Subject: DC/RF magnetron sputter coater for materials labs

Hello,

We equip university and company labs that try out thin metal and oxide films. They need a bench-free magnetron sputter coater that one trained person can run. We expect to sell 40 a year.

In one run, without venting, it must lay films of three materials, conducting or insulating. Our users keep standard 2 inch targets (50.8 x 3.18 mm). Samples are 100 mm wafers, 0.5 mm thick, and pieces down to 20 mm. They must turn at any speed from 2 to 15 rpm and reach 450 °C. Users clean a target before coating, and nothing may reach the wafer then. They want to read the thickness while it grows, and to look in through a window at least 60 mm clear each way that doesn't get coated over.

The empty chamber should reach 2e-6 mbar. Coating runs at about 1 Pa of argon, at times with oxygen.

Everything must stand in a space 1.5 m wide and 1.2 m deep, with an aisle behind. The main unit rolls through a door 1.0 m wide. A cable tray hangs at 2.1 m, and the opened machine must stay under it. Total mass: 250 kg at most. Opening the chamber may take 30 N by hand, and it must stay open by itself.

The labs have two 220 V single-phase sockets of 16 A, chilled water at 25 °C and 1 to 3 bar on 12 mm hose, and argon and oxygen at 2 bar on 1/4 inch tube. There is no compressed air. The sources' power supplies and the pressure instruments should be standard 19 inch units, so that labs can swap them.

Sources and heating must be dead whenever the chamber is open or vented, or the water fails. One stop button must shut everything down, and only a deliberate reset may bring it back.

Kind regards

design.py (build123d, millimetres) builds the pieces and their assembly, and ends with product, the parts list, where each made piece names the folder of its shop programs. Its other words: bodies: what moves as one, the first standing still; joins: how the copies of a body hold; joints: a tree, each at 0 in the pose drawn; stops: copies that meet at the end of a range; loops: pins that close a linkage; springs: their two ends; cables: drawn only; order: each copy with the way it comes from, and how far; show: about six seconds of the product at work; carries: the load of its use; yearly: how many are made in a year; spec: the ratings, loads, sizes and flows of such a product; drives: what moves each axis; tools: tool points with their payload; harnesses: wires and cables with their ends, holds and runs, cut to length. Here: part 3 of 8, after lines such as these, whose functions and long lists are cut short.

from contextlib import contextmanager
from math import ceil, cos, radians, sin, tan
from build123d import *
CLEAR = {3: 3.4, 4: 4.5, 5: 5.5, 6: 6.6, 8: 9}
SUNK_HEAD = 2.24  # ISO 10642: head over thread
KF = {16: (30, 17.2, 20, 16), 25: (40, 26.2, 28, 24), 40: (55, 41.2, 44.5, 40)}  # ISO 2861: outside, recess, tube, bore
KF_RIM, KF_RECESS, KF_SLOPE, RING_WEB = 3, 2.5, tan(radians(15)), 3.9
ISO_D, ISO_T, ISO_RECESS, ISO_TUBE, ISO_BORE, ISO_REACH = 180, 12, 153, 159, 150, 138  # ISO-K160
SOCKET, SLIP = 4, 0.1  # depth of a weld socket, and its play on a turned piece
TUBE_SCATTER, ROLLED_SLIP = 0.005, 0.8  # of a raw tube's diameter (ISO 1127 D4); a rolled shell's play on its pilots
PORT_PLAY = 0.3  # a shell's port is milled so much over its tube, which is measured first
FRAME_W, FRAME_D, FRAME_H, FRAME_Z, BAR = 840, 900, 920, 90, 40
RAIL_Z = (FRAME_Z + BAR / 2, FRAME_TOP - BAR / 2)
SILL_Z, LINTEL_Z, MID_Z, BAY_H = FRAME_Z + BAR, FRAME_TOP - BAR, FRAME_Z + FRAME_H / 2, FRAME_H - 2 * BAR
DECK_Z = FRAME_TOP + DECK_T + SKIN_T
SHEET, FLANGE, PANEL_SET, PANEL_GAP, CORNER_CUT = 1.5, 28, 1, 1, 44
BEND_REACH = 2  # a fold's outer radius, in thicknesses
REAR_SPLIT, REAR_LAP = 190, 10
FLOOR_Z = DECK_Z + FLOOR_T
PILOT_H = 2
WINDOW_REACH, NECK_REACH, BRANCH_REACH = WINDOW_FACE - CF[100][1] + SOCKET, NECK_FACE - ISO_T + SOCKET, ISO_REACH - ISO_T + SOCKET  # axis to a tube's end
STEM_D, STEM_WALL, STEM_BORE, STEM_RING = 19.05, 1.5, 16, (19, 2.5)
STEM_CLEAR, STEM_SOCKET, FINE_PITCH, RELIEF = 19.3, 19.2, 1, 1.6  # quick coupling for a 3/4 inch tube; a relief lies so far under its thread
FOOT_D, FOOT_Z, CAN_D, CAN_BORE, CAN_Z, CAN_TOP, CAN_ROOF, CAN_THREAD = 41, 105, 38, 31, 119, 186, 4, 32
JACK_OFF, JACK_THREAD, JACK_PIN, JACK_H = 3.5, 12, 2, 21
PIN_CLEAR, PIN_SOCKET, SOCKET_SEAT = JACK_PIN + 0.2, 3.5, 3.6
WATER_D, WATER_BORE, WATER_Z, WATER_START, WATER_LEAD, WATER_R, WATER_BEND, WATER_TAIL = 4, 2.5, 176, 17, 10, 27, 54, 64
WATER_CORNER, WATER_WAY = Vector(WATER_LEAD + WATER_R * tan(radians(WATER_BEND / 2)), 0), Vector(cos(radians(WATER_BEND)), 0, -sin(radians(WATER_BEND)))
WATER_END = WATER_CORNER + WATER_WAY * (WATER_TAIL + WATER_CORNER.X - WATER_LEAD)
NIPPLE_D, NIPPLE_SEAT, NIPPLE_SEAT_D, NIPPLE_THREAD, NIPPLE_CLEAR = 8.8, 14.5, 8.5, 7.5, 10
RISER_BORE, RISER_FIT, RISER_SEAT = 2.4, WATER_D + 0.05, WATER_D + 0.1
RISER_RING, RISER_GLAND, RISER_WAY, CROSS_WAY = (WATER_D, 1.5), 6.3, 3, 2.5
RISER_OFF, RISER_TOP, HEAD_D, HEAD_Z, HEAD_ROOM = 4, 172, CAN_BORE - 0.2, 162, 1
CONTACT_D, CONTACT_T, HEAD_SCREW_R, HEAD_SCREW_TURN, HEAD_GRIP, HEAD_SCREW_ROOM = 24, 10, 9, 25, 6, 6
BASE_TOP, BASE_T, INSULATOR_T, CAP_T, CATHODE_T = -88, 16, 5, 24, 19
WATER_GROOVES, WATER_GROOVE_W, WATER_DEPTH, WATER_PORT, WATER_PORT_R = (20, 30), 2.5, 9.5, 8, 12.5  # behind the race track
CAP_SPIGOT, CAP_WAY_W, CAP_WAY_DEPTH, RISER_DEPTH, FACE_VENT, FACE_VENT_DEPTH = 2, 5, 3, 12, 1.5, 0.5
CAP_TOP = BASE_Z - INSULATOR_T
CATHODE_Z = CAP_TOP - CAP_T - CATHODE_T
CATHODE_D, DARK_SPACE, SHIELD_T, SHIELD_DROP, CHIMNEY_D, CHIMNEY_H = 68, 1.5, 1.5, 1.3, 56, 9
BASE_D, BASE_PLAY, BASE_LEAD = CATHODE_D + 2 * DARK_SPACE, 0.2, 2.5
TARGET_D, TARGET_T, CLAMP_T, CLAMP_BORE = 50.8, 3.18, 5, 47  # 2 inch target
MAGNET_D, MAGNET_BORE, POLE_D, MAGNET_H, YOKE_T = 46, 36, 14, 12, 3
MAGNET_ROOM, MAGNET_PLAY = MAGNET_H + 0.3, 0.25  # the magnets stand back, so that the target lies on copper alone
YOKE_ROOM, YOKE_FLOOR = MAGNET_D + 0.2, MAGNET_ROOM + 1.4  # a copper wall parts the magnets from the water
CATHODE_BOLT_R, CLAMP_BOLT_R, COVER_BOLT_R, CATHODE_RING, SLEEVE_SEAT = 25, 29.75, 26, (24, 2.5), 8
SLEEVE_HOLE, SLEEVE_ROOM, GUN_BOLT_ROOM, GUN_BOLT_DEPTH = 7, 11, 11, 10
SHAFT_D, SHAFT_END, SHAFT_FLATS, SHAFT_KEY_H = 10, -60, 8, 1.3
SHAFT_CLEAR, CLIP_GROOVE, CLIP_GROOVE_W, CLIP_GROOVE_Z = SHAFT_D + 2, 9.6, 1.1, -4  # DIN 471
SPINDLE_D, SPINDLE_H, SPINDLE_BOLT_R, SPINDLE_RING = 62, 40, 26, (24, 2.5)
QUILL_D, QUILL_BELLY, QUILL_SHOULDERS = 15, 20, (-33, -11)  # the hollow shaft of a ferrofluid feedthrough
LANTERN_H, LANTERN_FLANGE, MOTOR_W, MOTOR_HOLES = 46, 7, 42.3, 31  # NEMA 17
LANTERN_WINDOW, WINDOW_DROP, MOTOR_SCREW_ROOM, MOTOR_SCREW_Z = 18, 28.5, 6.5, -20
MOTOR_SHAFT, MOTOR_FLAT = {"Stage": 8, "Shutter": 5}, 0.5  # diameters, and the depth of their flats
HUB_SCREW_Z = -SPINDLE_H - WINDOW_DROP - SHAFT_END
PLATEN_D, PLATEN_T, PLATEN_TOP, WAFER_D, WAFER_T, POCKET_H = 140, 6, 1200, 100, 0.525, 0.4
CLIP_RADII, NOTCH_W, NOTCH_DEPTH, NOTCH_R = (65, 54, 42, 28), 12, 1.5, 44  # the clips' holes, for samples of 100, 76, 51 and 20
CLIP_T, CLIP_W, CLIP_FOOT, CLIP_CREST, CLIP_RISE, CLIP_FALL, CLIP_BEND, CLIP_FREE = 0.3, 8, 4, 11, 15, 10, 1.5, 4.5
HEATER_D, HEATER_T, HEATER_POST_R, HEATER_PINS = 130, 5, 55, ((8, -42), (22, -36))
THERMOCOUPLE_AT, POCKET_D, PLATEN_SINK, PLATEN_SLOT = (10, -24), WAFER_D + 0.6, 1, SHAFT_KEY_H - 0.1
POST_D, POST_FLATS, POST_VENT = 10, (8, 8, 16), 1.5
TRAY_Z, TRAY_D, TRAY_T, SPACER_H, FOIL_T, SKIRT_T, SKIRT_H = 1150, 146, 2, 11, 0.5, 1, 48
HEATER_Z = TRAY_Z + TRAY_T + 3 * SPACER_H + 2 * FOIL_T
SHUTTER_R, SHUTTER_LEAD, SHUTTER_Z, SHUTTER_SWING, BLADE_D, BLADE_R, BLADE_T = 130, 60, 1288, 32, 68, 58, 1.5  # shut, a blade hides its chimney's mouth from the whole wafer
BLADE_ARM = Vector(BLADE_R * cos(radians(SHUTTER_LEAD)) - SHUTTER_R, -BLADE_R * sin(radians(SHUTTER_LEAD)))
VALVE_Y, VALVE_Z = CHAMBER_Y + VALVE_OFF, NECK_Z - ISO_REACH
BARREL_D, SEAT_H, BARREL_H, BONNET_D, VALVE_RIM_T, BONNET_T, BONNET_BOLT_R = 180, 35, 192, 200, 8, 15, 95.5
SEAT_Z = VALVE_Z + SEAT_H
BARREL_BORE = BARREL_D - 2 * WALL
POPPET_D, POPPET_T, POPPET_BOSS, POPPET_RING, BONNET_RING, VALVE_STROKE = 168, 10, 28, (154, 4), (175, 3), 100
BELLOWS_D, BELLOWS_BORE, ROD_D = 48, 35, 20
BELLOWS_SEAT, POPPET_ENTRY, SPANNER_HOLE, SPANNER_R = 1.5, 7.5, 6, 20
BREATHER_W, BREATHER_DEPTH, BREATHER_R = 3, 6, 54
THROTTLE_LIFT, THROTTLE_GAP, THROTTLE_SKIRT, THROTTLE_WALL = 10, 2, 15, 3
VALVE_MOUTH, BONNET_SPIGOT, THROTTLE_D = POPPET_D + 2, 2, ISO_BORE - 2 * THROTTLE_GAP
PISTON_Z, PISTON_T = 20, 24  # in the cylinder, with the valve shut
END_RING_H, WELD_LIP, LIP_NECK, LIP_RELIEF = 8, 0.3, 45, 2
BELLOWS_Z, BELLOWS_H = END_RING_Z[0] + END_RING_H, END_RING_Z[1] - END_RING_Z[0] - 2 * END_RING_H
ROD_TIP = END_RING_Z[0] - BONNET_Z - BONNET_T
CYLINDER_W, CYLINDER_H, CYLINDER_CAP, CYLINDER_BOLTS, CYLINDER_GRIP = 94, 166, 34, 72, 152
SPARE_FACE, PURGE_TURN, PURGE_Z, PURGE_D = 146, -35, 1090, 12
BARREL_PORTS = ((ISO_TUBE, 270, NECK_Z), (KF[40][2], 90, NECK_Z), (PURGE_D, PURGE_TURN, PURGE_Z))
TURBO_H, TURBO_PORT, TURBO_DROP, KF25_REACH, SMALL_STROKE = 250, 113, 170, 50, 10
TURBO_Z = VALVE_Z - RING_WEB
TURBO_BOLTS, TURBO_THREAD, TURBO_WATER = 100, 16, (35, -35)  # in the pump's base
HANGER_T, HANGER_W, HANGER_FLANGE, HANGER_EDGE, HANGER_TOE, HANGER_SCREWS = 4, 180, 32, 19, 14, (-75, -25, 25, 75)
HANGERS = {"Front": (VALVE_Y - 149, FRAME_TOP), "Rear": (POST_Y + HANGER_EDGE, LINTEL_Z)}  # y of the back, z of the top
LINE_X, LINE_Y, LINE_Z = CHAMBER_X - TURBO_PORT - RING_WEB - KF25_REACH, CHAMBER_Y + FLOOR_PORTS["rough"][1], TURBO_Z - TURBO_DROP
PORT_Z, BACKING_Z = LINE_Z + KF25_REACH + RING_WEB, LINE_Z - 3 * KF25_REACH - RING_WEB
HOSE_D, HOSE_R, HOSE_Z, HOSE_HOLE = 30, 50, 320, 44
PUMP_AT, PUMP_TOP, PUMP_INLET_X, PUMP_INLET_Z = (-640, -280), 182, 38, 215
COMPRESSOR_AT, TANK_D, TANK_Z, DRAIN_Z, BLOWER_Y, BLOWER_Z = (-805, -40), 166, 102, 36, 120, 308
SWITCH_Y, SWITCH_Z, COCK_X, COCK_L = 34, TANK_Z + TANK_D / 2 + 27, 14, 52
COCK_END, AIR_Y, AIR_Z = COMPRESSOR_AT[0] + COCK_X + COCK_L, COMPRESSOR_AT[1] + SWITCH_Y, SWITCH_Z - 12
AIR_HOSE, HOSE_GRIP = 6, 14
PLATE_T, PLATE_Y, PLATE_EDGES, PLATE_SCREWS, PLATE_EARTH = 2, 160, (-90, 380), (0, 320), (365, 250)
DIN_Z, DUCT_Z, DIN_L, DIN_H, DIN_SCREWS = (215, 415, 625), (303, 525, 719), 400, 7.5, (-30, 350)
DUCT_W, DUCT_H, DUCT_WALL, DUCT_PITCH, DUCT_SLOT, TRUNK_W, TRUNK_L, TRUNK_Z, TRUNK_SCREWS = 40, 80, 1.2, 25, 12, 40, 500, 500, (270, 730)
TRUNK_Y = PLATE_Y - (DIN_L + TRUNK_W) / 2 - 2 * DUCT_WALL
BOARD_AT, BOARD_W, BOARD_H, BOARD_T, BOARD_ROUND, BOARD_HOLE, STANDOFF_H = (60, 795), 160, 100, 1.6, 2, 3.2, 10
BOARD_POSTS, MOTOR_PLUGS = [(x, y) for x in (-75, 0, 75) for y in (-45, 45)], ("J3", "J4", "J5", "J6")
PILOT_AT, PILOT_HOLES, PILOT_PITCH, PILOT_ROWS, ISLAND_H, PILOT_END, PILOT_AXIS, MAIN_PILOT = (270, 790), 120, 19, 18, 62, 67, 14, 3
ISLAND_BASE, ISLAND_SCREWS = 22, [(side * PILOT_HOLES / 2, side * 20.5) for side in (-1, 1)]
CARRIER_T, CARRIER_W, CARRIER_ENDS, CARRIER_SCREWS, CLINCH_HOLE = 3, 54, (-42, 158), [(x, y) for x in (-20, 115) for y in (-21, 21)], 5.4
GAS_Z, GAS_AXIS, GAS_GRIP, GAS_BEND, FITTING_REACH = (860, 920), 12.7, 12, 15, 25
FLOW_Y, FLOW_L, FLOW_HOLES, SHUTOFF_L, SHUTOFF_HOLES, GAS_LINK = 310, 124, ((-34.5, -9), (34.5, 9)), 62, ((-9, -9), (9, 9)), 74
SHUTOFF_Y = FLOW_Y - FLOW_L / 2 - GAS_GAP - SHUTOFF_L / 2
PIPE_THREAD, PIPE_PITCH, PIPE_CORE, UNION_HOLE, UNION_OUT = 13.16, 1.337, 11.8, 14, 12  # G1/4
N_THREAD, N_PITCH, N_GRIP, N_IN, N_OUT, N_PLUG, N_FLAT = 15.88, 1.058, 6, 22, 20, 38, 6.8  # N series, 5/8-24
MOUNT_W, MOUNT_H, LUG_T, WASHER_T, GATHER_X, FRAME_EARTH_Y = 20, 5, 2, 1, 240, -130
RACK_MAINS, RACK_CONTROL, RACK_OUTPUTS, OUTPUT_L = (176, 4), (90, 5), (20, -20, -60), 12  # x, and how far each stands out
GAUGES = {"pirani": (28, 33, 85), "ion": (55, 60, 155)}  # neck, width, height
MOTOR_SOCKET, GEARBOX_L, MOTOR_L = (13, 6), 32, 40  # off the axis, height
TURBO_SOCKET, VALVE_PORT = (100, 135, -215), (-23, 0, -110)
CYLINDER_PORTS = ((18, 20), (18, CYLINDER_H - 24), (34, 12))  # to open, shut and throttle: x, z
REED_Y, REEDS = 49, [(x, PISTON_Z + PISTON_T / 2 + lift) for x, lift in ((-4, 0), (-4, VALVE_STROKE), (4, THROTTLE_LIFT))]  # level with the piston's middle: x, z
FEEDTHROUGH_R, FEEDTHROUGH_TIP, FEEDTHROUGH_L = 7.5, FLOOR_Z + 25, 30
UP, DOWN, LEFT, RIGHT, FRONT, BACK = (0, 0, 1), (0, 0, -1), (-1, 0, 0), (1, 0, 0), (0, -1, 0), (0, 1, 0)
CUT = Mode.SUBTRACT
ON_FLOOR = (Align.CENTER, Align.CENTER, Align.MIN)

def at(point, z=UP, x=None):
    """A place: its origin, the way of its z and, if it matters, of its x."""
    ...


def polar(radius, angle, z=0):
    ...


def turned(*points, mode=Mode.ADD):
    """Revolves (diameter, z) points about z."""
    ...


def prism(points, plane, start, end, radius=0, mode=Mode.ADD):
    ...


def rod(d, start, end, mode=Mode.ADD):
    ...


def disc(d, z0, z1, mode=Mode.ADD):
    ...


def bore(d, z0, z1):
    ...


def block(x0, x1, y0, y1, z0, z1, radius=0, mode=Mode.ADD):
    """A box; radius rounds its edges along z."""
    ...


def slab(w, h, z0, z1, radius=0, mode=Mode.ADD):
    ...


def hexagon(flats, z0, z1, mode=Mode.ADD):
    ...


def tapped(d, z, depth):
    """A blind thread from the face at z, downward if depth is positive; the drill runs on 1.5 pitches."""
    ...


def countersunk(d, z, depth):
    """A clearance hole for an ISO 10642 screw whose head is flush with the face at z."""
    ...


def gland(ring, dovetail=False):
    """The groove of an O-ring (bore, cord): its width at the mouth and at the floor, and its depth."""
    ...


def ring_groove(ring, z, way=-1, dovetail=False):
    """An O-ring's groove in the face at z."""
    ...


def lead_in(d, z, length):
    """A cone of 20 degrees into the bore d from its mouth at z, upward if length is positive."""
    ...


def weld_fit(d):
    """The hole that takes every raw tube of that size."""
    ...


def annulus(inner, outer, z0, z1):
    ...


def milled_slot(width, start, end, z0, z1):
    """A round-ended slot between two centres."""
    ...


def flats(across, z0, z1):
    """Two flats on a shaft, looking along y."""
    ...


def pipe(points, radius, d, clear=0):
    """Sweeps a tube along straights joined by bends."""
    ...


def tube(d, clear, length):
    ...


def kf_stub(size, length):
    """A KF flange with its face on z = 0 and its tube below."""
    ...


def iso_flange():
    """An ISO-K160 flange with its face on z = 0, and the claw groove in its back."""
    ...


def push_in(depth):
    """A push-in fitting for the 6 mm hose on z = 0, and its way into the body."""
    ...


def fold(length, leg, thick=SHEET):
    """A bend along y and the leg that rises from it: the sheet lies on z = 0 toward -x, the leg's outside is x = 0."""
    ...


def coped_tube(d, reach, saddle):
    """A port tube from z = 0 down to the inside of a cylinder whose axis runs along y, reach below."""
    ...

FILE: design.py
def make_gun_can():
    high = CAN_TOP - CAN_Z
    with BuildPart() as can:
        disc(CAN_D, 0, high)
        chamfer(can.edges().sort_by(Axis.Z)[-1], 1.5)
        bore(CAN_BORE, 0, high - CAN_ROOF)
        bore(CAN_THREAD, 0, 10)
        with Locations((JACK_OFF, 0)):
            bore(JACK_THREAD, high - CAN_ROOF, high)
        rod(NIPPLE_CLEAR, (0, -CAN_D, WATER_Z - CAN_Z), (0, CAN_D, WATER_Z - CAN_Z), CUT)
    return can.part


def make_water_head():
    """It sits on the ends of the live risers, and turns the water out to the plastic tubes; nearly two metres of hose lie between it and the next metal."""
    high, outlet = CAN_TOP - CAN_ROOF - HEAD_ROOM - HEAD_Z, WATER_Z - HEAD_Z
    with BuildPart() as head:
        disc(HEAD_D, 0, high)
        for side in (-1, 1):
            with Locations((0, side * RISER_OFF)):
                bore(RISER_GLAND, 0, 2)
                bore(RISER_SEAT, 0, RISER_TOP - HEAD_Z)
                bore(RISER_WAY, 0, outlet + 1.5)
            with Locations(at((0, side * NIPPLE_SEAT, outlet), (0, side, 0))):
                bore(NIPPLE_SEAT_D, 0, HEAD_D / 2 - NIPPLE_SEAT)
                tapped(5, 0, NIPPLE_THREAD + 0.5)
                bore(CROSS_WAY, RISER_OFF - NIPPLE_SEAT, 0)
        with Locations((JACK_OFF, 0)):
            bore(PIN_CLEAR, 0, high)
        with PolarLocations(HEAD_SCREW_R, 2, HEAD_SCREW_TURN):
            bore(CLEAR[3], 0, high)
            bore(HEAD_SCREW_ROOM, HEAD_GRIP, high)
    return head.part


def make_gun_contact():
    """Screwed under the water head, it closes the glands of both O-rings."""
    with BuildPart() as contact:
        disc(CONTACT_D, 0, CONTACT_T)
        with GridLocations(0, 2 * RISER_OFF, 1, 2):
            bore(RISER_FIT, 0, CONTACT_T)
        with Locations((JACK_OFF, 0)):
            bore(SOCKET_SEAT, 0, CONTACT_T)
        with PolarLocations(HEAD_SCREW_R, 2, HEAD_SCREW_TURN):
            tapped(3, CONTACT_T, 7)
        for side in (-1, 1):  # a set screw for each riser
            rod(3, *[(0, side * y, CONTACT_T / 2) for y in (RISER_OFF, CONTACT_D / 2)], CUT)
    return contact.part


def make_contact_socket():
    with BuildPart() as socket:
        add(tube(PIN_SOCKET, JACK_PIN, CONTACT_T))
        lead_in(JACK_PIN, CONTACT_T, -1)
    return socket.part


def make_gun_jack():
    with BuildPart() as jack:
        hexagon(18, 0, 3)
        turned((0, 3), (13, 3), (13, 9), (N_THREAD, 9), (N_THREAD, JACK_H), (8.1, JACK_H), (8.1, 12), (3, 12), (3, 17), (0, 17))  # N jack
        disc(JACK_THREAD, -CAN_ROOF, 0)
        disc(JACK_PIN, HEAD_Z - CAN_TOP - 8, 0)
    return jack.part


def make_water_nipple():
    """Its sealing ring lies on z = 0. The tube goes inside it, and the can's hole clears its body."""
    floor = WATER_START - NIPPLE_SEAT
    mouth = floor + WATER_LEAD
    with BuildPart() as nipple:
        disc(5, -NIPPLE_THREAD, 0)
        disc(7.8, 0, 1)
        disc(NIPPLE_D, 1, mouth - 5)
        hexagon(7, mouth - 5, mouth)
        bore(WATER_D - 0.1, floor, mouth)  # collet and seal
        bore(2, -NIPPLE_THREAD, floor)
    return nipple.part


def make_water_tube():
    with BuildPart() as bent:
        pipe([(0, 0, 0), WATER_CORNER, WATER_END], WATER_R, WATER_D, WATER_BORE)
    return bent.part


def make_water_riser():
    return tube(WATER_D, RISER_BORE, RISER_TOP - CAP_TOP + RISER_DEPTH)


def make_gun_base():
    with BuildPart() as base:
        turned((0, 0), (CATHODE_D, 0), (BASE_D - BASE_PLAY, BASE_LEAD), (BASE_D - BASE_PLAY, BASE_T), (0, BASE_T))  # the cone leads the shield on
        bore(STEM_BORE, 0, BASE_T)
        bore(STEM_SOCKET, BASE_T - SOCKET, BASE_T)
        ring_groove(CATHODE_RING, 0, 1)
        with PolarLocations(CATHODE_BOLT_R, 4, 45):
            bore(SLEEVE_HOLE, 0, BASE_T)
            bore(SLEEVE_ROOM, SLEEVE_SEAT, BASE_T)
        with PolarLocations(COVER_BOLT_R, 2):
            tapped(3, BASE_T, 6)
        with Locations(*[at((0, side * BASE_D / 2, BASE_T / 2), (0, side, 0)) for side in (-1, 1)]):
            tapped(3, 0, 6)
    return base.part


def make_gun_cover():
    with BuildPart() as cover:
        add(tube(BASE_D - 1, STEM_D + 5, 1))
        with PolarLocations(COVER_BOLT_R, 2):
            bore(CLEAR[3], 0, 1)
    return cover.part


def make_bolt_sleeve():
    with BuildPart() as sleeve:
        turned((4.2, -SLEEVE_SEAT - 3), (SLEEVE_HOLE - 0.1, -SLEEVE_SEAT - 3), (SLEEVE_HOLE - 0.1, 0), (SLEEVE_ROOM - 0.5, 0), (SLEEVE_ROOM - 0.5, 3), (4.2, 3))
    return sleeve.part


def make_gun_insulator():
    with BuildPart() as insulator:
        add(tube(CATHODE_D, STEM_BORE, INSULATOR_T))
        with PolarLocations(CATHODE_BOLT_R, 4, 45):
            bore(SLEEVE_HOLE, 0, INSULATOR_T)
    return insulator.part


def make_cathode_cap():
    """Its spigot centres it in the block; the risers stand on shoulders, and two ways lead from them to the yoke's ports."""
    with BuildPart() as cap:
        disc(CATHODE_D, 0, CAP_T)
        disc(YOKE_ROOM - SLIP, -CAP_SPIGOT, 0)
        ring_groove(CATHODE_RING, CAP_T)
        for side in (-1, 1):
            milled_slot(CAP_WAY_W, (0, side * RISER_OFF), (0, side * WATER_PORT_R), -CAP_SPIGOT, CAP_WAY_DEPTH - CAP_SPIGOT)
        with GridLocations(0, 2 * RISER_OFF, 1, 2):
            bore(RISER_FIT, CAP_T - RISER_DEPTH, CAP_T)
            bore(RISER_WAY, 0, CAP_T)
        with PolarLocations(CATHODE_BOLT_R, 4, 45):
            tapped(4, CAP_T, 10.5)
    return cap.part


def make_cathode_block():
    """Rim and land are faced in one cut. The land lies under the whole race track, and the water runs round inside it: 400 W warm it to 75 C."""
    with BuildPart() as cathode:
        disc(CATHODE_D, 0, CATHODE_T)
        bore(POLE_D + MAGNET_PLAY, 0, MAGNET_ROOM)
        annulus(MAGNET_BORE - MAGNET_PLAY, MAGNET_D + MAGNET_PLAY, 0, MAGNET_ROOM)
        milled_slot(FACE_VENT, (0, 0), polar(CATHODE_D / 2, 45), 0, FACE_VENT_DEPTH)  # pumps out the magnets' rooms
        bore(YOKE_ROOM, YOKE_FLOOR, CATHODE_T)
        for d in WATER_GROOVES:
            annulus(d - WATER_GROOVE_W, d + WATER_GROOVE_W, YOKE_FLOOR - WATER_DEPTH, YOKE_FLOOR)
        with PolarLocations(CLAMP_BOLT_R, 4):
            tapped(3, 0, -7)
    return cathode.part


def make_magnet_yoke():
    with BuildPart() as yoke:
        disc(MAGNET_D, 0, YOKE_T)
        with PolarLocations(WATER_PORT_R, 2, 90):
            bore(WATER_PORT, 0, YOKE_T)
    return yoke.part


def make_ring_magnet():
    return tube(MAGNET_D, MAGNET_BORE, MAGNET_H)


def make_centre_magnet():
    return tube(POLE_D, 0, MAGNET_H)


def make_target():
    return tube(TARGET_D, 0, TARGET_T)


def make_target_clamp():
    """The ring stands 0.3 off the block, so that its screws press the target."""
    with BuildPart() as clamp:
        add(tube(CATHODE_D, CLAMP_BORE, CLAMP_T - 0.3))
        bore(TARGET_D + 0.4, CLAMP_T - TARGET_T, CLAMP_T)
        with PolarLocations(CLAMP_BOLT_R, 4):
            countersunk(3, 0, -CLAMP_T)
    return clamp.part


def make_ground_shield():
    """z = 0 is the inside of its lip."""
    high, outside = BASE_TOP - CATHODE_Z + CLAMP_T + DARK_SPACE, BASE_D + 2 * SHIELD_T
    mouth, foot = CHIMNEY_D - 2 * SHIELD_T, -SHIELD_T - CHIMNEY_H
    with BuildPart() as shield:
        turned((mouth, 0), (BASE_D, 0), (BASE_D, high), (outside, high), (outside, -SHIELD_T), (CHIMNEY_D, -SHIELD_T), (CHIMNEY_D, foot), (mouth, foot))
        rod(CLEAR[3], (0, -outside, high - BASE_T / 2), (0, outside, high - BASE_T / 2), CUT)
        with Locations((0, 0, high - BASE_T / 2 + SHIELD_DROP)):  # a quarter turn lets it down for targets of 4 to 5
            rod(CLEAR[3], (-outside, 0, 0), (outside, 0, 0), CUT)
    return shield.part


# ======== Stage, shutters and their spindles

def make_ferrofluid_seal():
    waist, flange = 42, 6
    with BuildPart() as housing:  # its bearings, magnet and pole pieces are left undrawn
        disc(SPINDLE_D, -SPINDLE_H, 0)
        annulus(waist, SPINDLE_D, flange - SPINDLE_H, -flange)
        bore(QUILL_D + SLIP, -SPINDLE_H, 0)
        bore(QUILL_BELLY + SLIP, QUILL_SHOULDERS[0] - SLIP / 2, QUILL_SHOULDERS[1] + SLIP / 2)
        bore(QUILL_BELLY, CLIP_GROOVE_Z - 0.5, 0)
        ring_groove(SPINDLE_RING, 0)
        with PolarLocations(SPINDLE_BOLT_R, 4):
            bore(CLEAR[5], -SPINDLE_H, 0)
    return housing.part


def make_seal_quill():
    with BuildPart() as quill:  # the two O-rings in its bore, and its clamp's slit and screw, are left out
        disc(QUILL_D, -SPINDLE_H - 1, CLIP_GROOVE_Z)
        disc(QUILL_BELLY, *QUILL_SHOULDERS)
        disc(QUILL_BELLY, -SPINDLE_H - 8, -SPINDLE_H - 1)  # clamp
        bore(SHAFT_D, -SPINDLE_H - 8, 0)
    return quill.part


def make_motor_lantern():
    with BuildPart() as lantern:
        disc(SPINDLE_D, -LANTERN_FLANGE, 0)
        slab(42, 42, -LANTERN_H, -LANTERN_FLANGE, 4)
        bore(22.1, -LANTERN_H, 0)
        with PolarLocations(SPINDLE_BOLT_R, 4):
            bore(CLEAR[5], -LANTERN_FLANGE, 0)
        with GridLocations(MOTOR_HOLES, MOTOR_HOLES, 2, 2):
            bore(CLEAR[3], -LANTERN_H, 0)
            bore(MOTOR_SCREW_ROOM, MOTOR_SCREW_Z, 0)
        rod(LANTERN_WINDOW, (-21, 0, -WINDOW_DROP), (21, 0, -WINDOW_DROP), CUT)  # its edges stop a shutter by the coupling's screw
    return lantern.part


def spindle_shaft(top):
    """A circlip on the quill sets its height; two flats at the top drive what it carries."""
    tip = top + SHAFT_KEY_H
    with BuildPart() as shaft:
        turned((0, SHAFT_END), (SHAFT_D - 1, SHAFT_END), (SHAFT_D, SHAFT_END + 1), (SHAFT_D, tip - 0.7), (SHAFT_D - 0.6, tip), (0, tip))
        annulus(CLIP_GROOVE, SHAFT_D, CLIP_GROOVE_Z, CLIP_GROOVE_Z + CLIP_GROOVE_W)
        flats(SHAFT_FLATS, top, tip)
        tapped(4, tip, 10)
    return shaft.part


def make_circlip():
    with BuildPart() as clip:
        disc(13.2, 0, 1)
        block(4, 8.1, -3.6, 3.6, 0, 1, 1)
        bore(CLIP_GROOVE, 0, 1)
        block(0, 9, -0.5, 0.5, 0, 1, mode=CUT)
        with Locations((6.4, 0)), GridLocations(0, 4, 1, 2):
            bore(1.5, 0, 1)
    return clip.part


def make_stage_shaft():
    """The platen is screwed down on its end face, clear of the flats' shoulders."""
    return spindle_shaft(PLATEN_TOP - PLATEN_T + PLATEN_SLOT - SHAFT_KEY_H - DECK_Z)


def make_shutter_shaft():
    return spindle_shaft(SHUTTER_Z - DECK_Z)


def motor_flat(kind):
    return MOTOR_SHAFT[kind] / 2 - MOTOR_FLAT


def make_coupling(kind):
    with BuildPart() as coupling:
        disc(20, -13, 11)
        bore(SHAFT_D, 0, 11)
        bore(MOTOR_SHAFT[kind], -13, 0)
        rod(3, (0, 0, HUB_SCREW_Z), (10, 0, HUB_SCREW_Z), CUT)
        for z in (-4, -1.5, 1):
            turned((15, z), (20, z), (20, z + 0.8), (15, z + 0.8), mode=CUT)
    return coupling.part


def motor_case(kind, gearbox):
    """A NEMA 17 stepper, behind a gearbox of that length if it has one; the flange is z = 0."""
    with BuildPart() as motor:
        slab(MOTOR_W, MOTOR_W, -8, 0, 4)
        if gearbox:
            disc(42, -gearbox, -8)
            slab(MOTOR_W, MOTOR_W, -gearbox - 8, -gearbox, 4)
        slab(MOTOR_W - 0.6, MOTOR_W - 0.6, -gearbox - 31, -gearbox - 8, 8)
        slab(MOTOR_W, MOTOR_W, -gearbox - MOTOR_L, -gearbox - 31, 4)
        with Locations((MOTOR_SOCKET[0], 0, -gearbox - MOTOR_L)):
            slab(6, 16, -MOTOR_SOCKET[1], 0)
        disc(22, 0, 2)
        bore(MOTOR_SHAFT[kind] + 0.1, -20, 2)
        with GridLocations(MOTOR_HOLES, MOTOR_HOLES, 2, 2):
            bore(3, -4.5, 0)
    return motor.part


def motor_shaft(kind):
    with BuildPart() as shaft:
        disc(MOTOR_SHAFT[kind], -20, 24)
        block(motor_flat(kind), 5, -3, 3, 9, 24, mode=CUT)
    return shaft.part


def make_stage_motor():
    return motor_case("Stage", GEARBOX_L)


def make_stage_motor_shaft():
    return motor_shaft("Stage")


def make_shutter_motor():
    return motor_case("Shutter", 0)


def make_shutter_motor_shaft():
    return motor_shaft("Shutter")


def make_shutter_blade():
    with BuildPart() as blade:
        with BuildSketch():
            with Locations((BLADE_ARM.length / 2, 0)):
                SlotCenterToCenter(BLADE_ARM.length, 20)
            with Locations((BLADE_ARM.length, 0)):
                Circle(BLADE_D / 2)
            Rectangle(SHAFT_D + 0.2, SHAFT_FLATS + 0.1, rotation=-blade_turn(), mode=CUT)
        extrude(amount=BLADE_T)
    return blade.part


def blade_turn():
    return Vector(RIGHT).get_signed_angle(BLADE_ARM, Vector(UP))


def make_blade_washer():
    return tube(16, 4.3, 1.5)


def make_heater_post():
    high = TRAY_Z - FLOOR_Z
    with BuildPart() as post:
        turned((0, -8), (4.6, -8), (6, -7.3), (6, -2), (6 - RELIEF, -2), (6 - RELIEF, 0), (POST_D, 0), (POST_D, high), (0, high))
        flats(*POST_FLATS)
        bore(POST_VENT, -8, 5)  # pumps out the floor's blind hole
        rod(POST_VENT, (0, 0, 4), (0, 6, 4), CUT)
        tapped(4, high, 11)
    return post.part


def heater_sheet(d, thick):
    with BuildPart() as sheet:
        add(tube(d, SHAFT_D + 4, thick))
        with PolarLocations(HEATER_POST_R, 3, 90):
            bore(CLEAR[4], 0, thick)
        with Locations(*HEATER_PINS, THERMOCOUPLE_AT):
            bore(9, 0, thick)
    return sheet.part


def make_heater_tray():
    return heater_sheet(TRAY_D, TRAY_T)


def make_heat_shield():
    return heater_sheet(PLATEN_D, FOIL_T)


def make_heater_skirt():
    return tube(TRAY_D + 2 * SKIRT_T, TRAY_D, SKIRT_H)


def make_ceramic_spacer():
    return tube(8, 4.3, SPACER_H)


def make_heater():
    reach = TRAY_Z - HEATER_Z - 12
    with BuildPart() as heater:
        add(tube(HEATER_D, SHAFT_D + 6, HEATER_T))
        with PolarLocations(HEATER_POST_R, 3, 90):
            bore(CLEAR[4], 0, HEATER_T)
            bore(8, HEATER_T / 2, HEATER_T)
        with Locations(*HEATER_PINS):
            disc(6, reach + 8, 0)
            disc(3, reach, 0)
        with Locations(THERMOCOUPLE_AT):
            bore(1.5, 0, 4)
    return heater.part


def make_thermocouple():
    reach = TRAY_Z - HEATER_Z
    with BuildPart() as probe:
        disc(1.5, reach, 4)
        disc(5, reach - 16, reach)
    return probe.part


def make_platen():
    """Its underside is sprayed black (emissivity 0.85): at 500 C it can take 295 W from the heater, and loses 180."""
    # Heat-resisting steel grows like its screw and shaft, and doesn't creep under the seat's 40 MPa
    with BuildPart() as platen:
        disc(PLATEN_D, 0, PLATEN_T)
        chamfer(platen.edges().filter_by(GeomType.CIRCLE), 0.5)
        bore(POCKET_D, PLATEN_T - POCKET_H, PLATEN_T)  # pocket for a 100 mm wafer
        slab(16, SHAFT_FLATS + 0.05, 0, PLATEN_SLOT, 3, CUT)
        countersunk(4, PLATEN_T - PLATEN_SINK, PLATEN_T)
        turned((0, PLATEN_T - PLATEN_SINK), (SUNK_HEAD * 4, PLATEN_T - PLATEN_SINK), (SUNK_HEAD * 4 + 2 * PLATEN_SINK, PLATEN_T), (0, PLATEN_T), mode=CUT)  # the head lies under the wafer
        milled_slot(NOTCH_W, (0, NOTCH_R + NOTCH_W / 2), (0, PLATEN_D / 2), PLATEN_T - NOTCH_DEPTH, PLATEN_T)  # for tweezers
        with Locations(*[(side * radius, 0) for radius in CLIP_RADII for side in (-1, 1)]):
            bore(3, 0, PLATEN_T)
    return platen.part


def clip_line():
    """The middle of the clip's strip: heel, toe of its foot, crest, and the tip on the wafer."""
    crest = (CLIP_CREST - CLIP_FOOT) * tan(radians(CLIP_RISE))
    proud = WAFER_T - POCKET_H
    reach = CLIP_CREST + (crest - proud) / tan(radians(CLIP_FALL))
    return [Vector(x, 0, z + CLIP_T / 2) for x, z in ((CLIP_FOOT, 0), (-CLIP_FOOT, 0), (-CLIP_CREST, crest), (-reach, proud))]


def make_sample_clip():
    """Its crest is bent further than it sits: the tip presses a wafer with 1.5 N, and springs back from samples up to 1.2 thick."""
    with BuildPart() as clip:
        with BuildLine() as path:
            FilletPolyline(*clip_line(), radius=CLIP_BEND + CLIP_T / 2)
        with BuildSketch(Plane(origin=clip_line()[0], x_dir=BACK, z_dir=LEFT)) as strip:
            Rectangle(CLIP_W, CLIP_T)
        sweep(strip.sketch, path.wire())
        bore(CLEAR[3], 0, CLIP_T)
    return clip.part


def make_wafer():
    with BuildPart() as wafer:
        disc(WAFER_D, 0, WAFER_T)
        block(-20, 20, -WAFER_D / 2, -47.3, 0, WAFER_T, mode=CUT)  # flat, 32.5 long
    return wafer.part


# ======== Main valve

def make_valve_seat():
    """z = 0 is the face of the ISO-K flange that is welded on its neck; the seat is its other end."""
    neck = weld_fit(ISO_TUBE) - SLIP
    with BuildPart() as seat:
        turned((ISO_BORE, SOCKET - ISO_T), (neck, SOCKET - ISO_T), (neck, 11 - SEAT_H), (BARREL_D, 11 - SEAT_H), (BARREL_D, -SEAT_H), (BARREL_BORE - ROLLED_SLIP, -SEAT_H),
               (BARREL_BORE - ROLLED_SLIP, -SEAT_H - PILOT_H), (VALVE_MOUTH, -SEAT_H - PILOT_H), (VALVE_MOUTH, -SEAT_H), (ISO_BORE, -SEAT_H))
    return seat.part


def make_valve_barrel():
    with BuildPart() as barrel:
        add(tube(BARREL_D, BARREL_BORE, BARREL_H))
        for d, turn, z in BARREL_PORTS:
            rod(d + PORT_PLAY, (0, 0, z - SEAT_Z), polar(BARREL_D, turn, z - SEAT_Z), CUT)
    return barrel.part


def make_valve_branch():
    return coped_tube(ISO_TUBE, BRANCH_REACH, BARREL_BORE)


def make_valve_rim():
    with BuildPart() as rim:
        turned((VALVE_MOUTH, -PILOT_H), (BARREL_BORE - ROLLED_SLIP, -PILOT_H), (BARREL_BORE - ROLLED_SLIP, 0), (BONNET_D, 0), (BONNET_D, VALVE_RIM_T), (VALVE_MOUTH, VALVE_RIM_T))
        ring_groove(BONNET_RING, VALVE_RIM_T)
        with PolarLocations(BONNET_BOLT_R, 6):
            bore(CLEAR[4], 0, VALVE_RIM_T)
    return rim.part

def make_valve_bonnet():
    with BuildPart() as bonnet:
        disc(BONNET_D, 0, BONNET_T)
        chamfer(bonnet.edges().sort_by(Axis.Z)[-1], 1)
        spigot = VALVE_MOUTH - 2 * SLIP  # centres it in the rim
        turned((spigot - 8, 0), (spigot, 0), (spigot, 0.5 - BONNET_SPIGOT), (spigot - 1, -BONNET_SPIGOT), (spigot - 8, -BONNET_SPIGOT))
        bore(ROD_D + 2, 0, BONNET_T)
        bore(BELLOWS_D + SLIP, 0, BELLOWS_SEAT)
        bore(40, BONNET_T - 4, BONNET_T)  # centres the cylinder
        milled_slot(BREATHER_W, (0, 0), (0, BREATHER_R), BONNET_T - BREATHER_DEPTH, BONNET_T)  # the bellows breathes through it
        with PolarLocations(BONNET_BOLT_R, 6):
            tapped(4, 0, -9)
        with GridLocations(CYLINDER_BOLTS, CYLINDER_BOLTS, 2, 2):
            tapped(8, BONNET_T, 10)
    return bonnet.part


def make_valve_plate():
    with BuildPart() as plate:
        turned((0, 0), (POPPET_D, 0), (POPPET_D, POPPET_T - 3), (BELLOWS_D + 4, POPPET_T), (BELLOWS_D + 4, POPPET_BOSS), (0, POPPET_BOSS))
        inside = THROTTLE_D - 2 * THROTTLE_WALL
        turned((inside, 0), (THROTTLE_D, 0), (THROTTLE_D, 1 - THROTTLE_SKIRT), (THROTTLE_D - 1, -THROTTLE_SKIRT), (inside, -THROTTLE_SKIRT))
        ring_groove(POPPET_RING, 0, 1, dovetail=True)
        with Locations((sum(POPPET_RING) / 2, 0)):  # the cutter goes in here, and the ring is picked out
            bore(POPPET_ENTRY, 0, gland(POPPET_RING)[2])
        bore(BELLOWS_D + SLIP, POPPET_BOSS - BELLOWS_SEAT, POPPET_BOSS)
        tapped(12, POPPET_BOSS - BELLOWS_SEAT, 17)
        with PolarLocations(SPANNER_R, 2):  # a pin spanner holds it while the rod is tightened
            bore(SPANNER_HOLE, 0, SPANNER_HOLE)
    return plate.part


def make_valve_bellows():
    return tube(BELLOWS_D, BELLOWS_BORE, BELLOWS_H)


def make_bellows_ring():
    """Its lip is thin enough to be laser-welded to the bellows' last diaphragm, its foot thick enough for an arc."""
    with BuildPart() as ring:
        disc(BELLOWS_D, 0, END_RING_H)
        bore(BELLOWS_BORE, 0, END_RING_H)
        lip = END_RING_H - WELD_LIP
        turned((LIP_NECK, lip - LIP_RELIEF), (BELLOWS_D, lip - LIP_RELIEF), (BELLOWS_D, lip), (LIP_NECK, lip), mode=CUT)
    return ring.part


def make_valve_cylinder():
    # Air on the third port sets a stop in the lower cap, which ends the stroke at the throttling lift; the stop is left undrawn
    top = CYLINDER_H - CYLINDER_CAP
    with BuildPart() as cylinder:
        slab(CYLINDER_W, CYLINDER_W, 0, CYLINDER_CAP, 3)
        slab(CYLINDER_W, CYLINDER_W, top, CYLINDER_H, 3)
        disc(87, CYLINDER_CAP, top)
        with PolarLocations(0, 4, 45):
            block(38, 60, -9, 9, CYLINDER_CAP, top, 8)  # lobes round the tie screws
        with PolarLocations(0, 4):
            block(40, 45.5, -8, 8, CYLINDER_CAP, top, 2)  # sensor tracks
        disc(42, CYLINDER_H, CYLINDER_H + 3)
        with PolarLocations(14, 2):  # the boss is a screw plug over the piston's hexagon socket
            bore(3, CYLINDER_H, CYLINDER_H + 3)
        disc(39.9, -3.5, 0)
        bore(80, 18, 18 + 26 + VALVE_STROKE)
        bore(ROD_D + 0.1, -4, 18)
        with GridLocations(CYLINDER_BOLTS, CYLINDER_BOLTS, 2, 2):
            bore(CLEAR[8], 0, CYLINDER_H)
            bore(14, CYLINDER_GRIP, CYLINDER_H)
        with Locations(*[at((x, CYLINDER_W / 2, z), BACK) for x, z in CYLINDER_PORTS]):
            push_in(17)
        block(-8, 8, 45, REED_Y - 1, 12, CYLINDER_H - 12)  # the rear track runs over both caps
        with Locations(*[(x, REED_Y, z) for x, z in REEDS]):  # reed switches
            Box(6, 8, 24)
    return cylinder.part


def make_valve_piston():
    crown = PISTON_Z + PISTON_T
    with BuildPart() as piston:
        turned((0, ROD_TIP - 14), (12, ROD_TIP - 14), (12, ROD_TIP), (ROD_D, ROD_TIP), (ROD_D, PISTON_Z), (79.9, PISTON_Z), (79.9, crown), (0, crown))
        hexagon(10, crown - 12, crown, CUT)
    return piston.part


def make_spare_port():
    """Its end is coped flush with the barrel's bore, clear of the plate's way."""
    with BuildPart() as port:
        add(kf_stub(40, SPARE_FACE - POPPET_D / 2))
        rod(BARREL_BORE, *[(0, side * KF[40][0], -SPARE_FACE) for side in (-1, 1)], CUT)
    return port.part


def make_relief_valve():
    """It sits on the chamber's side of the main valve's seat; at its 0.1 bar the catch bears 0.4 kN."""
    with BuildPart() as valve:
        add(kf_stub(40, 5))
        disc(KF[40][2], -5, -KF_RECESS)
        disc(36, -22, -5)
        bore(24, -8, 0)
        bore(28, -20, -11)
        with PolarLocations(0, 6):
            rod(6, (12, 0, -15), (20, 0, -15), CUT)
    return valve.part


def make_purge_elbow():
    """A capped elbow for the leak detector; its weld end runs along x."""
    with BuildPart() as elbow:
        rod(PURGE_D, (0, 0, 0), (20, 0, 0))
        block(16, 34, -9, 9, -8, 8, 4)
        with Locations((25, 0)):
            disc(11, -12, 0)
            hexagon(16, -24, -11)
        rod(5, (0, 0, 0), (25, 0, 0), CUT)
    return elbow.part


# ======== Pumps, gauges and foreline

def make_turbopump():
    port = kf_stub(25, 34)
    with BuildPart() as pump:
        iso_flange()
        turned((ISO_BORE, -ISO_T), (ISO_TUBE, -ISO_T), (ISO_TUBE, -120), (170, -125), (170, -TURBO_H), (0, -TURBO_H), (0, -200), (20.1, -200), (20.1, -125),
               (110, -125), (110, -TURBO_DROP - 14), (ISO_BORE, -TURBO_DROP - 14))
        for row in range(3):  # stator rings
            turned((90, -36 - 30 * row), (ISO_BORE, -36 - 30 * row), (ISO_BORE, -38 - 30 * row), (90, -38 - 30 * row))
        with Locations(at((TURBO_PORT, 0, -TURBO_DROP), RIGHT)):
            add(port)
            bore(KF[25][3], -45, -3)
        rod(23, polar(80, *TURBO_SOCKET[1:]), polar(*TURBO_SOCKET))
        with GridLocations(TURBO_BOLTS, TURBO_BOLTS, 2, 2):
            bore(8, -TURBO_H, TURBO_THREAD - TURBO_H)
        with Locations(*[at((x, 0, -TURBO_H), DOWN) for x in TURBO_WATER]):
            push_in(12)
        annulus(2 * TURBO_WATER[0] - 6, 2 * TURBO_WATER[0] + 6, 10 - TURBO_H, 20 - TURBO_H)  # water jacket
    return pump.part


def pump_hanger(which):
    """A channel between the frame and the pump's base, for the weight of pump and valve and the torque of a rotor that seizes; x is up, and 0 at its top."""
    y, top = HANGERS[which]
    high, reach, bolts = top - (TURBO_Z - TURBO_H - WASHER_T - HANGER_T), BEND_REACH * HANGER_T, abs(y - VALVE_Y) - TURBO_BOLTS / 2
    head, foot = fold(HANGER_W, HANGER_FLANGE, HANGER_T), fold(HANGER_W, bolts + HANGER_TOE, HANGER_T)
    with BuildPart() as hanger:
        block(reach - high, -reach, -HANGER_W / 2, HANGER_W / 2, 0, HANGER_T)
        add(head)
        with Locations(Pos(-high, 0) * Rot(0, 0, 180)):
            add(foot)
        with Locations(*[at((0, off, HANGER_EDGE), LEFT) for off in HANGER_SCREWS]):
            bore(CLEAR[6], 0, HANGER_T)
        with Locations(*[at((-high, side * TURBO_BOLTS / 2, bolts), RIGHT) for side in (-1, 1)]):
            bore(CLEAR[8] + 1, 0, HANGER_T)
    return hanger.part


def make_front_hanger():
    return pump_hanger("Front")


def make_rear_hanger():
    return pump_hanger("Rear")


def make_turbopump_rotor():
    with BuildPart() as rotor:
        turned((0, -12), (60, -12), (60, -124), (20, -124), (20, -200), (0, -200))
        with Locations(*[Rot(0, 0, 30 * blade + 10 * row) * Pos(50, 0, -22 - 30 * row) * Rot(40, 0, 0) for row in range(3) for blade in range(12)]):
            Box(46, 16, 1.5)
    return rotor.part


def make_angle_valve():
    """Its seat port's face is z = 0, the actuator hangs below, the side port looks to +x."""
    port = kf_stub(25, 36)
    with BuildPart() as valve:
        disc(43, -90, -26)
        slab(46, 46, -167, -90, 6)
        with Locations(Location(), at((KF25_REACH, 0, -KF25_REACH), RIGHT)):
            add(port)
            bore(KF[25][3], -KF25_REACH, -3)
        bore(37, -80, -34)
        bore(8.1, -110, -80)
        bore(36, -121 - SMALL_STROKE, -110)
        with Locations(at(VALVE_PORT, LEFT)):
            push_in(6)
    return valve.part


def make_angle_valve_poppet():
    with BuildPart() as poppet:
        turned((0, -34), (30, -34), (30, -39), (8, -39), (8, -111), (35.9, -111), (35.9, -121), (0, -121))
    return poppet.part


def make_foreline_tee():
    port = kf_stub(25, 20)
    with BuildPart() as tee:
        disc(KF[25][2], 20 - KF25_REACH, KF25_REACH - 20)
        rod(KF[25][2] - 0.5, (0, 0, 0), (KF25_REACH - 20, 0, 0))
        with Locations(*[at(Vector(way) * KF25_REACH, way) for way in (UP, DOWN, RIGHT)]):
            add(port)
        bore(KF[25][3], -KF25_REACH, KF25_REACH)
        rod(KF[25][3] - 0.5, (0, 0, 0), (KF25_REACH, 0, 0), CUT)
    return tee.part


def make_foreline_elbow():
    port, ways = kf_stub(25, 20), (Vector(RIGHT), Vector(DOWN))
    with BuildPart() as elbow:
        pipe([ways[0] * (KF25_REACH - 20), (0, 0, 0), ways[1] * (KF25_REACH - 20)], 25, *KF[25][2:])
        with Locations(*[at(way * KF25_REACH, way) for way in ways]):
            add(port)
    return elbow.part


def bellows_hose(points):
    """A KF25 hose through these corners."""
    ends = [(Vector(a), (Vector(a) - Vector(b)).normalized()) for a, b in ((points[0], points[1]), (points[-1], points[-2]))]
    cuff = kf_stub(25, 16)
    with BuildPart() as hose:
        pipe([ends[0][0] - ends[0][1] * 16, *points[1:-1], ends[1][0] - ends[1][1] * 16], HOSE_R, HOSE_D, HOSE_D - 3)
        with Locations(*[at(*end) for end in ends]):
            add(cuff)
    return hose.part


def make_foreline_hose():
    return bellows_hose([(0, 0, 0), (0, 0, VALVE_Y - LINE_Y - 2 * (KF25_REACH + RING_WEB))])


def make_backing_hose():
    top, out = BACKING_Z - RING_WEB, PUMP_AT[0] + PUMP_INLET_X - LINE_X
    return bellows_hose([(0, 0, 0), (0, 0, HOSE_Z - top), (out, 0, HOSE_Z - top), (out, 0, PUMP_INLET_Z + RING_WEB - top)])


def gauge_socket(width, high):
    return at((0, width / 2 + OUTPUT_L, 15 - high), BACK)


def gauge_head(neck, width, high):
    with BuildPart() as gauge:
        add(kf_stub(25, neck))
        slab(width, width, -high, -neck, 5)
        with Locations(gauge_socket(width, high)):
            disc(12, -OUTPUT_L, 0)
    return gauge.part


def make_pirani_gauge():
    return gauge_head(*GAUGES["pirani"])


def make_ion_gauge():
    return gauge_head(*GAUGES["ion"])


def make_heater_feedthrough():
    with BuildPart() as feedthrough:
        add(kf_stub(25, 18))
        disc(KF[25][2], -18, -14)
        disc(23, -FEEDTHROUGH_L, -18)
        with PolarLocations(FEEDTHROUGH_R, 6):
            disc(6, -14, -6)
            disc(2.4, -14, FEEDTHROUGH_TIP - PORT_Z + RING_WEB)
    return feedthrough.part


def make_feedthrough_guide():
    """Alumina sleeves on the pins, and a disc that spaces them and shuts the port's mouth to flakes."""
    mouth = FLOOR_Z - PORT_Z + RING_WEB
    with BuildPart() as guide:
        disc(KF[25][3] - 0.6, mouth - 3, mouth + 3)
        with PolarLocations(FEEDTHROUGH_R, 6):
            disc(4.8, -6, mouth + 12)
            bore(2.5, -6, mouth + 12)
    return guide.part


def make_backing_pump():
    """The origin is on the floor under the middle of its front; the motor lies toward +y."""
    inlet = kf_stub(25, PUMP_INLET_Z - PUMP_TOP + 2)
    with BuildPart() as pump:
        block(-54, 54, 0, 170, 44, PUMP_TOP - 10)  # oil box
        block(-68, 68, 0, 170, PUMP_TOP - 12, PUMP_TOP, 4)
        with Locations(*[(0, 0, 44 + 15 * fin) for fin in range(8)]):
            block(-68, 68, 1, 170, 0, 5, 4)
        block(-18, 50, 0, 3, 44, 142, mode=CUT)
        block(-49, -25, -4, 0, 44, 152)  # sight glass frame
        block(-44, -30, -4, -1, 50, 138, mode=CUT)
        block(-66, 66, 170, 250, 24, PUMP_TOP, 8)  # bearing block
        rod(128, (0, 250, 106), (0, 430, 106))  # motor
        block(-36, 36, 290, 370, 160, 200, 5)
        block(22, 38, 6, 40, 0, 44, 4)  # foot and skids
        block(30, 60, 52, 330, 0, 24, 4)
        block(-60, -30, 130, 330, 0, 24, 4)
        with Locations((PUMP_INLET_X, LINE_Y - PUMP_AT[1], PUMP_INLET_Z)):
            add(inlet)
            bore(KF[25][3], -70, -3)
        with Locations((29, 74, PUMP_TOP)):  # gas ballast
            Cone(20, 7, 7, align=ON_FLOOR)
            disc(7, 0, 17)
    return pump.part


def make_pump_sight_glass():
    with BuildPart() as glass:
        block(-44, -30, -3.5, -1, 50, 138)
    return glass.part


def make_pump_exhaust_cap():
    with BuildPart() as cap:
        turned((0, 0), (33, 0), (33, 4), (27, 5), (27, 14), (33, 15), (33, 20), (22, 20), (22, 17), (0, 17))
    return cap.part


def make_pump_plug():
    with BuildPart() as plug:
        disc(41, 0, 3)
        slab(6, 34, 3, 7, 2)
    return plug.part


def make_pump_handle():
    with BuildPart() as handle:
        prism([(-56, 0), (56, 0), (56, 55), (-56, 55)], Plane.XZ, -7, 7, 6)
        prism([(-47, 20), (47, 20), (47, 47), (-47, 47)], Plane.XZ, -7, 7, 4, CUT)
    return handle.part


def make_pump_foot():
    with BuildPart() as foot:
        rod(42, (-10, 0, 21), (10, 0, 21))
        fillet(foot.edges().filter_by(GeomType.CIRCLE), 3)
    return foot.part


def make_compressor_tank():
    """The origin is on the floor under the tank's axis, where the front dome meets the straight shell."""
    top = TANK_Z + TANK_D / 2
    with BuildPart() as tank:
        rod(TANK_D, (0, -72, TANK_Z), (0, 420, TANK_Z))
        fillet(tank.edges().filter_by(GeomType.CIRCLE), 72)
        block(-62, 62, 130, 340, top - 35, top + 12, 10)  # saddle
        rod(2 * COCK_X, (0, SWITCH_Y, top - 5), (0, SWITCH_Y, SWITCH_Z))  # boss of the pressure switch
        rod(26, (52, 75, top - 35), (52, 75, top + 2))  # boss of the check valve
        with Locations((0, 180)), GridLocations(100, 300, 2, 2):
            disc(30, 0, 50)
    return tank.part


def make_compressor_motor():
    with BuildPart() as motor:
        rod(138, (0, BLOWER_Y, BLOWER_Z), (0, BLOWER_Y + 240, BLOWER_Z))
        fillet(motor.edges().filter_by(GeomType.CIRCLE), 5)
        with Locations(at((0, BLOWER_Y, BLOWER_Z), BACK)):  # fan guard
            for d in (122, 94, 66, 38):
                bore(d, 0, 2)
                disc(d - 13, 0, 2)
            slab(126, 4, 0, 2)
            slab(4, 126, 0, 2)
            bore(14, 0, 2)
            bore(124, 2, 8)
        with Locations((0, BLOWER_Y + 42, BLOWER_Z)):
            disc(58, 60, 78)
            slab(68, 84, 72, 112, 6)  # cylinder head
            with GridLocations(10, 0, 7, 1):
                slab(4, 76, 112, 122)
    return motor.part


def make_compressor_fan():
    return tube(124, 0, 6)


def make_compressor_mount():
    with BuildPart() as mount:
        disc(30, TANK_Z + TANK_D / 2 + 12, BLOWER_Z - 30)
        rod(138, (-45, -20, BLOWER_Z), (-45, 20, BLOWER_Z), CUT)
    return mount.part


def make_compressor_switch():
    with BuildPart() as switch:
        block(-33, 33, 4, 66, 0, 80, 5)
        chamfer(switch.edges().group_by(Axis.Z)[-1], 3)
        rod(20, (0, 46, 80), (0, 46, 85))
    return switch.part


def make_compressor_button():
    with BuildPart() as button:
        turned((0, 0), (10, 0), (10, 3), (17, 4), (17, 14), (13, 17), (0, 17))
    return button.part


def make_compressor_gauge():
    with BuildPart() as gauge:
        turned((0, 0), (12, 0), (12, 18), (50, 18), (55, 22), (55, 48), (48, 48), (48, 44), (0, 44))
        block(-1, 1, -6, 19, 44, 45)  # hand
        disc(6, 44, 46)
    return gauge.part


def make_compressor_cock():
    with BuildPart() as cock:
        rod(15, (0, 0, 0), (COCK_L, 0, 0))
        with Locations(at((14, 0, 0), RIGHT)):
            hexagon(18, 0, 22)
        block(-12, 30, -22, -16, -4, 8, 2)  # lever
        rod(8, (25, 0, 2), (25, -18, 2))
        rod(AIR_HOSE, (COCK_L - HOSE_GRIP, 0, 0), (COCK_L, 0, 0), CUT)
    return cock.part


def make_air_hose():
    return tube(AIR_HOSE, AIR_HOSE - 2, PANEL_SET - FRAME_W / 2 - UNION_OUT - COCK_END + 2 * HOSE_GRIP)


def make_compressor_elbow():
    with BuildPart() as elbow:
        disc(19, 0, 22)
        fillet(elbow.edges().sort_by(Axis.Z)[-1], 5)
    return elbow.part


def make_compressor_pipe():
    top, tank = BLOWER_Z + 90, TANK_Z + TANK_D / 2 + 2
    with BuildPart() as hose:
        pipe([(-14, BLOWER_Y - 22, top), (-14, BLOWER_Y - 46, top), (-6, BLOWER_Y - 46, top - 40), (34, 75, tank + 48), (52, 75, tank + 16), (52, 75, tank)], 16, 11)
    return hose.part


def make_compressor_drain():
    with BuildPart() as drain:
        with Locations(at((0, 0, DRAIN_Z), FRONT)):
            disc(13, 30, 68)
            hexagon(17, 58, 68)
            disc(18, 68, 88)
        fillet(drain.edges().sort_by(Axis.Y)[0], 4)
        rod(6, (0, -80, DRAIN_Z), (0, -80, 4))  # spout
        add(make_compressor_tank(), mode=CUT)
    return drain.part


# ======== Controls, gas, air and water

def on_plate(y, z):
    """A place of the cabinet in the mounting plate's own x and y."""
    return PLATE_Y - y, z - MID_Z


def make_mounting_plate():
    with BuildPart() as plate:
        half = (RAIL_Z[1] - RAIL_Z[0]) / 2 + REAR_LAP
        block(*[PLATE_Y - y for y in PLATE_EDGES], -half, half, -PLATE_T, 0, 3)
        with Locations(on_plate(*PLATE_EARTH), *[on_plate(y, z) for y in PLATE_SCREWS for z in RAIL_Z]):
            bore(CLEAR[5], -PLATE_T, 0)
        with Locations(*[on_plate(y, z) for y in DIN_SCREWS for z in DIN_Z + DUCT_Z], *[on_plate(TRUNK_Y, z) for z in TRUNK_SCREWS]):
            bore(CLEAR[4], -PLATE_T, 0)
        with Locations(on_plate(*BOARD_AT)), Locations(*BOARD_POSTS):
            bore(CLEAR[3], -PLATE_T, 0)
        with Locations(*clinch_spots()):
            bore(CLINCH_HOLE, -PLATE_T, 0)
    return plate.part


def clinch_spots():
    """Pilot valves and gas carriers come off from the plate's front."""
    units = [(PILOT_AT, ISLAND_SCREWS), *[((FLOW_Y, z), CARRIER_SCREWS) for z in GAS_Z]]
    return [Pos(*on_plate(*unit)) * Pos(*spot) for unit, spots in units for spot in spots]


def make_clinch_nut():
    with BuildPart() as nut:
        turned((4, -0.9), (CLINCH_HOLE, -0.9), (CLINCH_HOLE, 0), (7.9, 0), (7.9, 2), (4, 2))
    return nut.part


def make_gas_carrier():
    """The origin lies under the flow controller, its shut-off valve toward +x."""
    with BuildPart() as carrier:
        block(*CARRIER_ENDS, -CARRIER_W / 2, CARRIER_W / 2, 0, CARRIER_T, 3)
        with Locations(*CARRIER_SCREWS):
            bore(CLEAR[4], 0, CARRIER_T)
        with Locations(*gas_unit_screws()):
            countersunk(4, 0, -CARRIER_T)
    return carrier.part


def gas_unit_screws():
    return [*FLOW_HOLES, *[(FLOW_Y - SHUTOFF_Y + x, y) for x, y in SHUTOFF_HOLES]]


def rail_holes(thick):
    with Locations(*[(PLATE_Y - y, 0) for y in DIN_SCREWS]):
        bore(CLEAR[4], 0, thick)
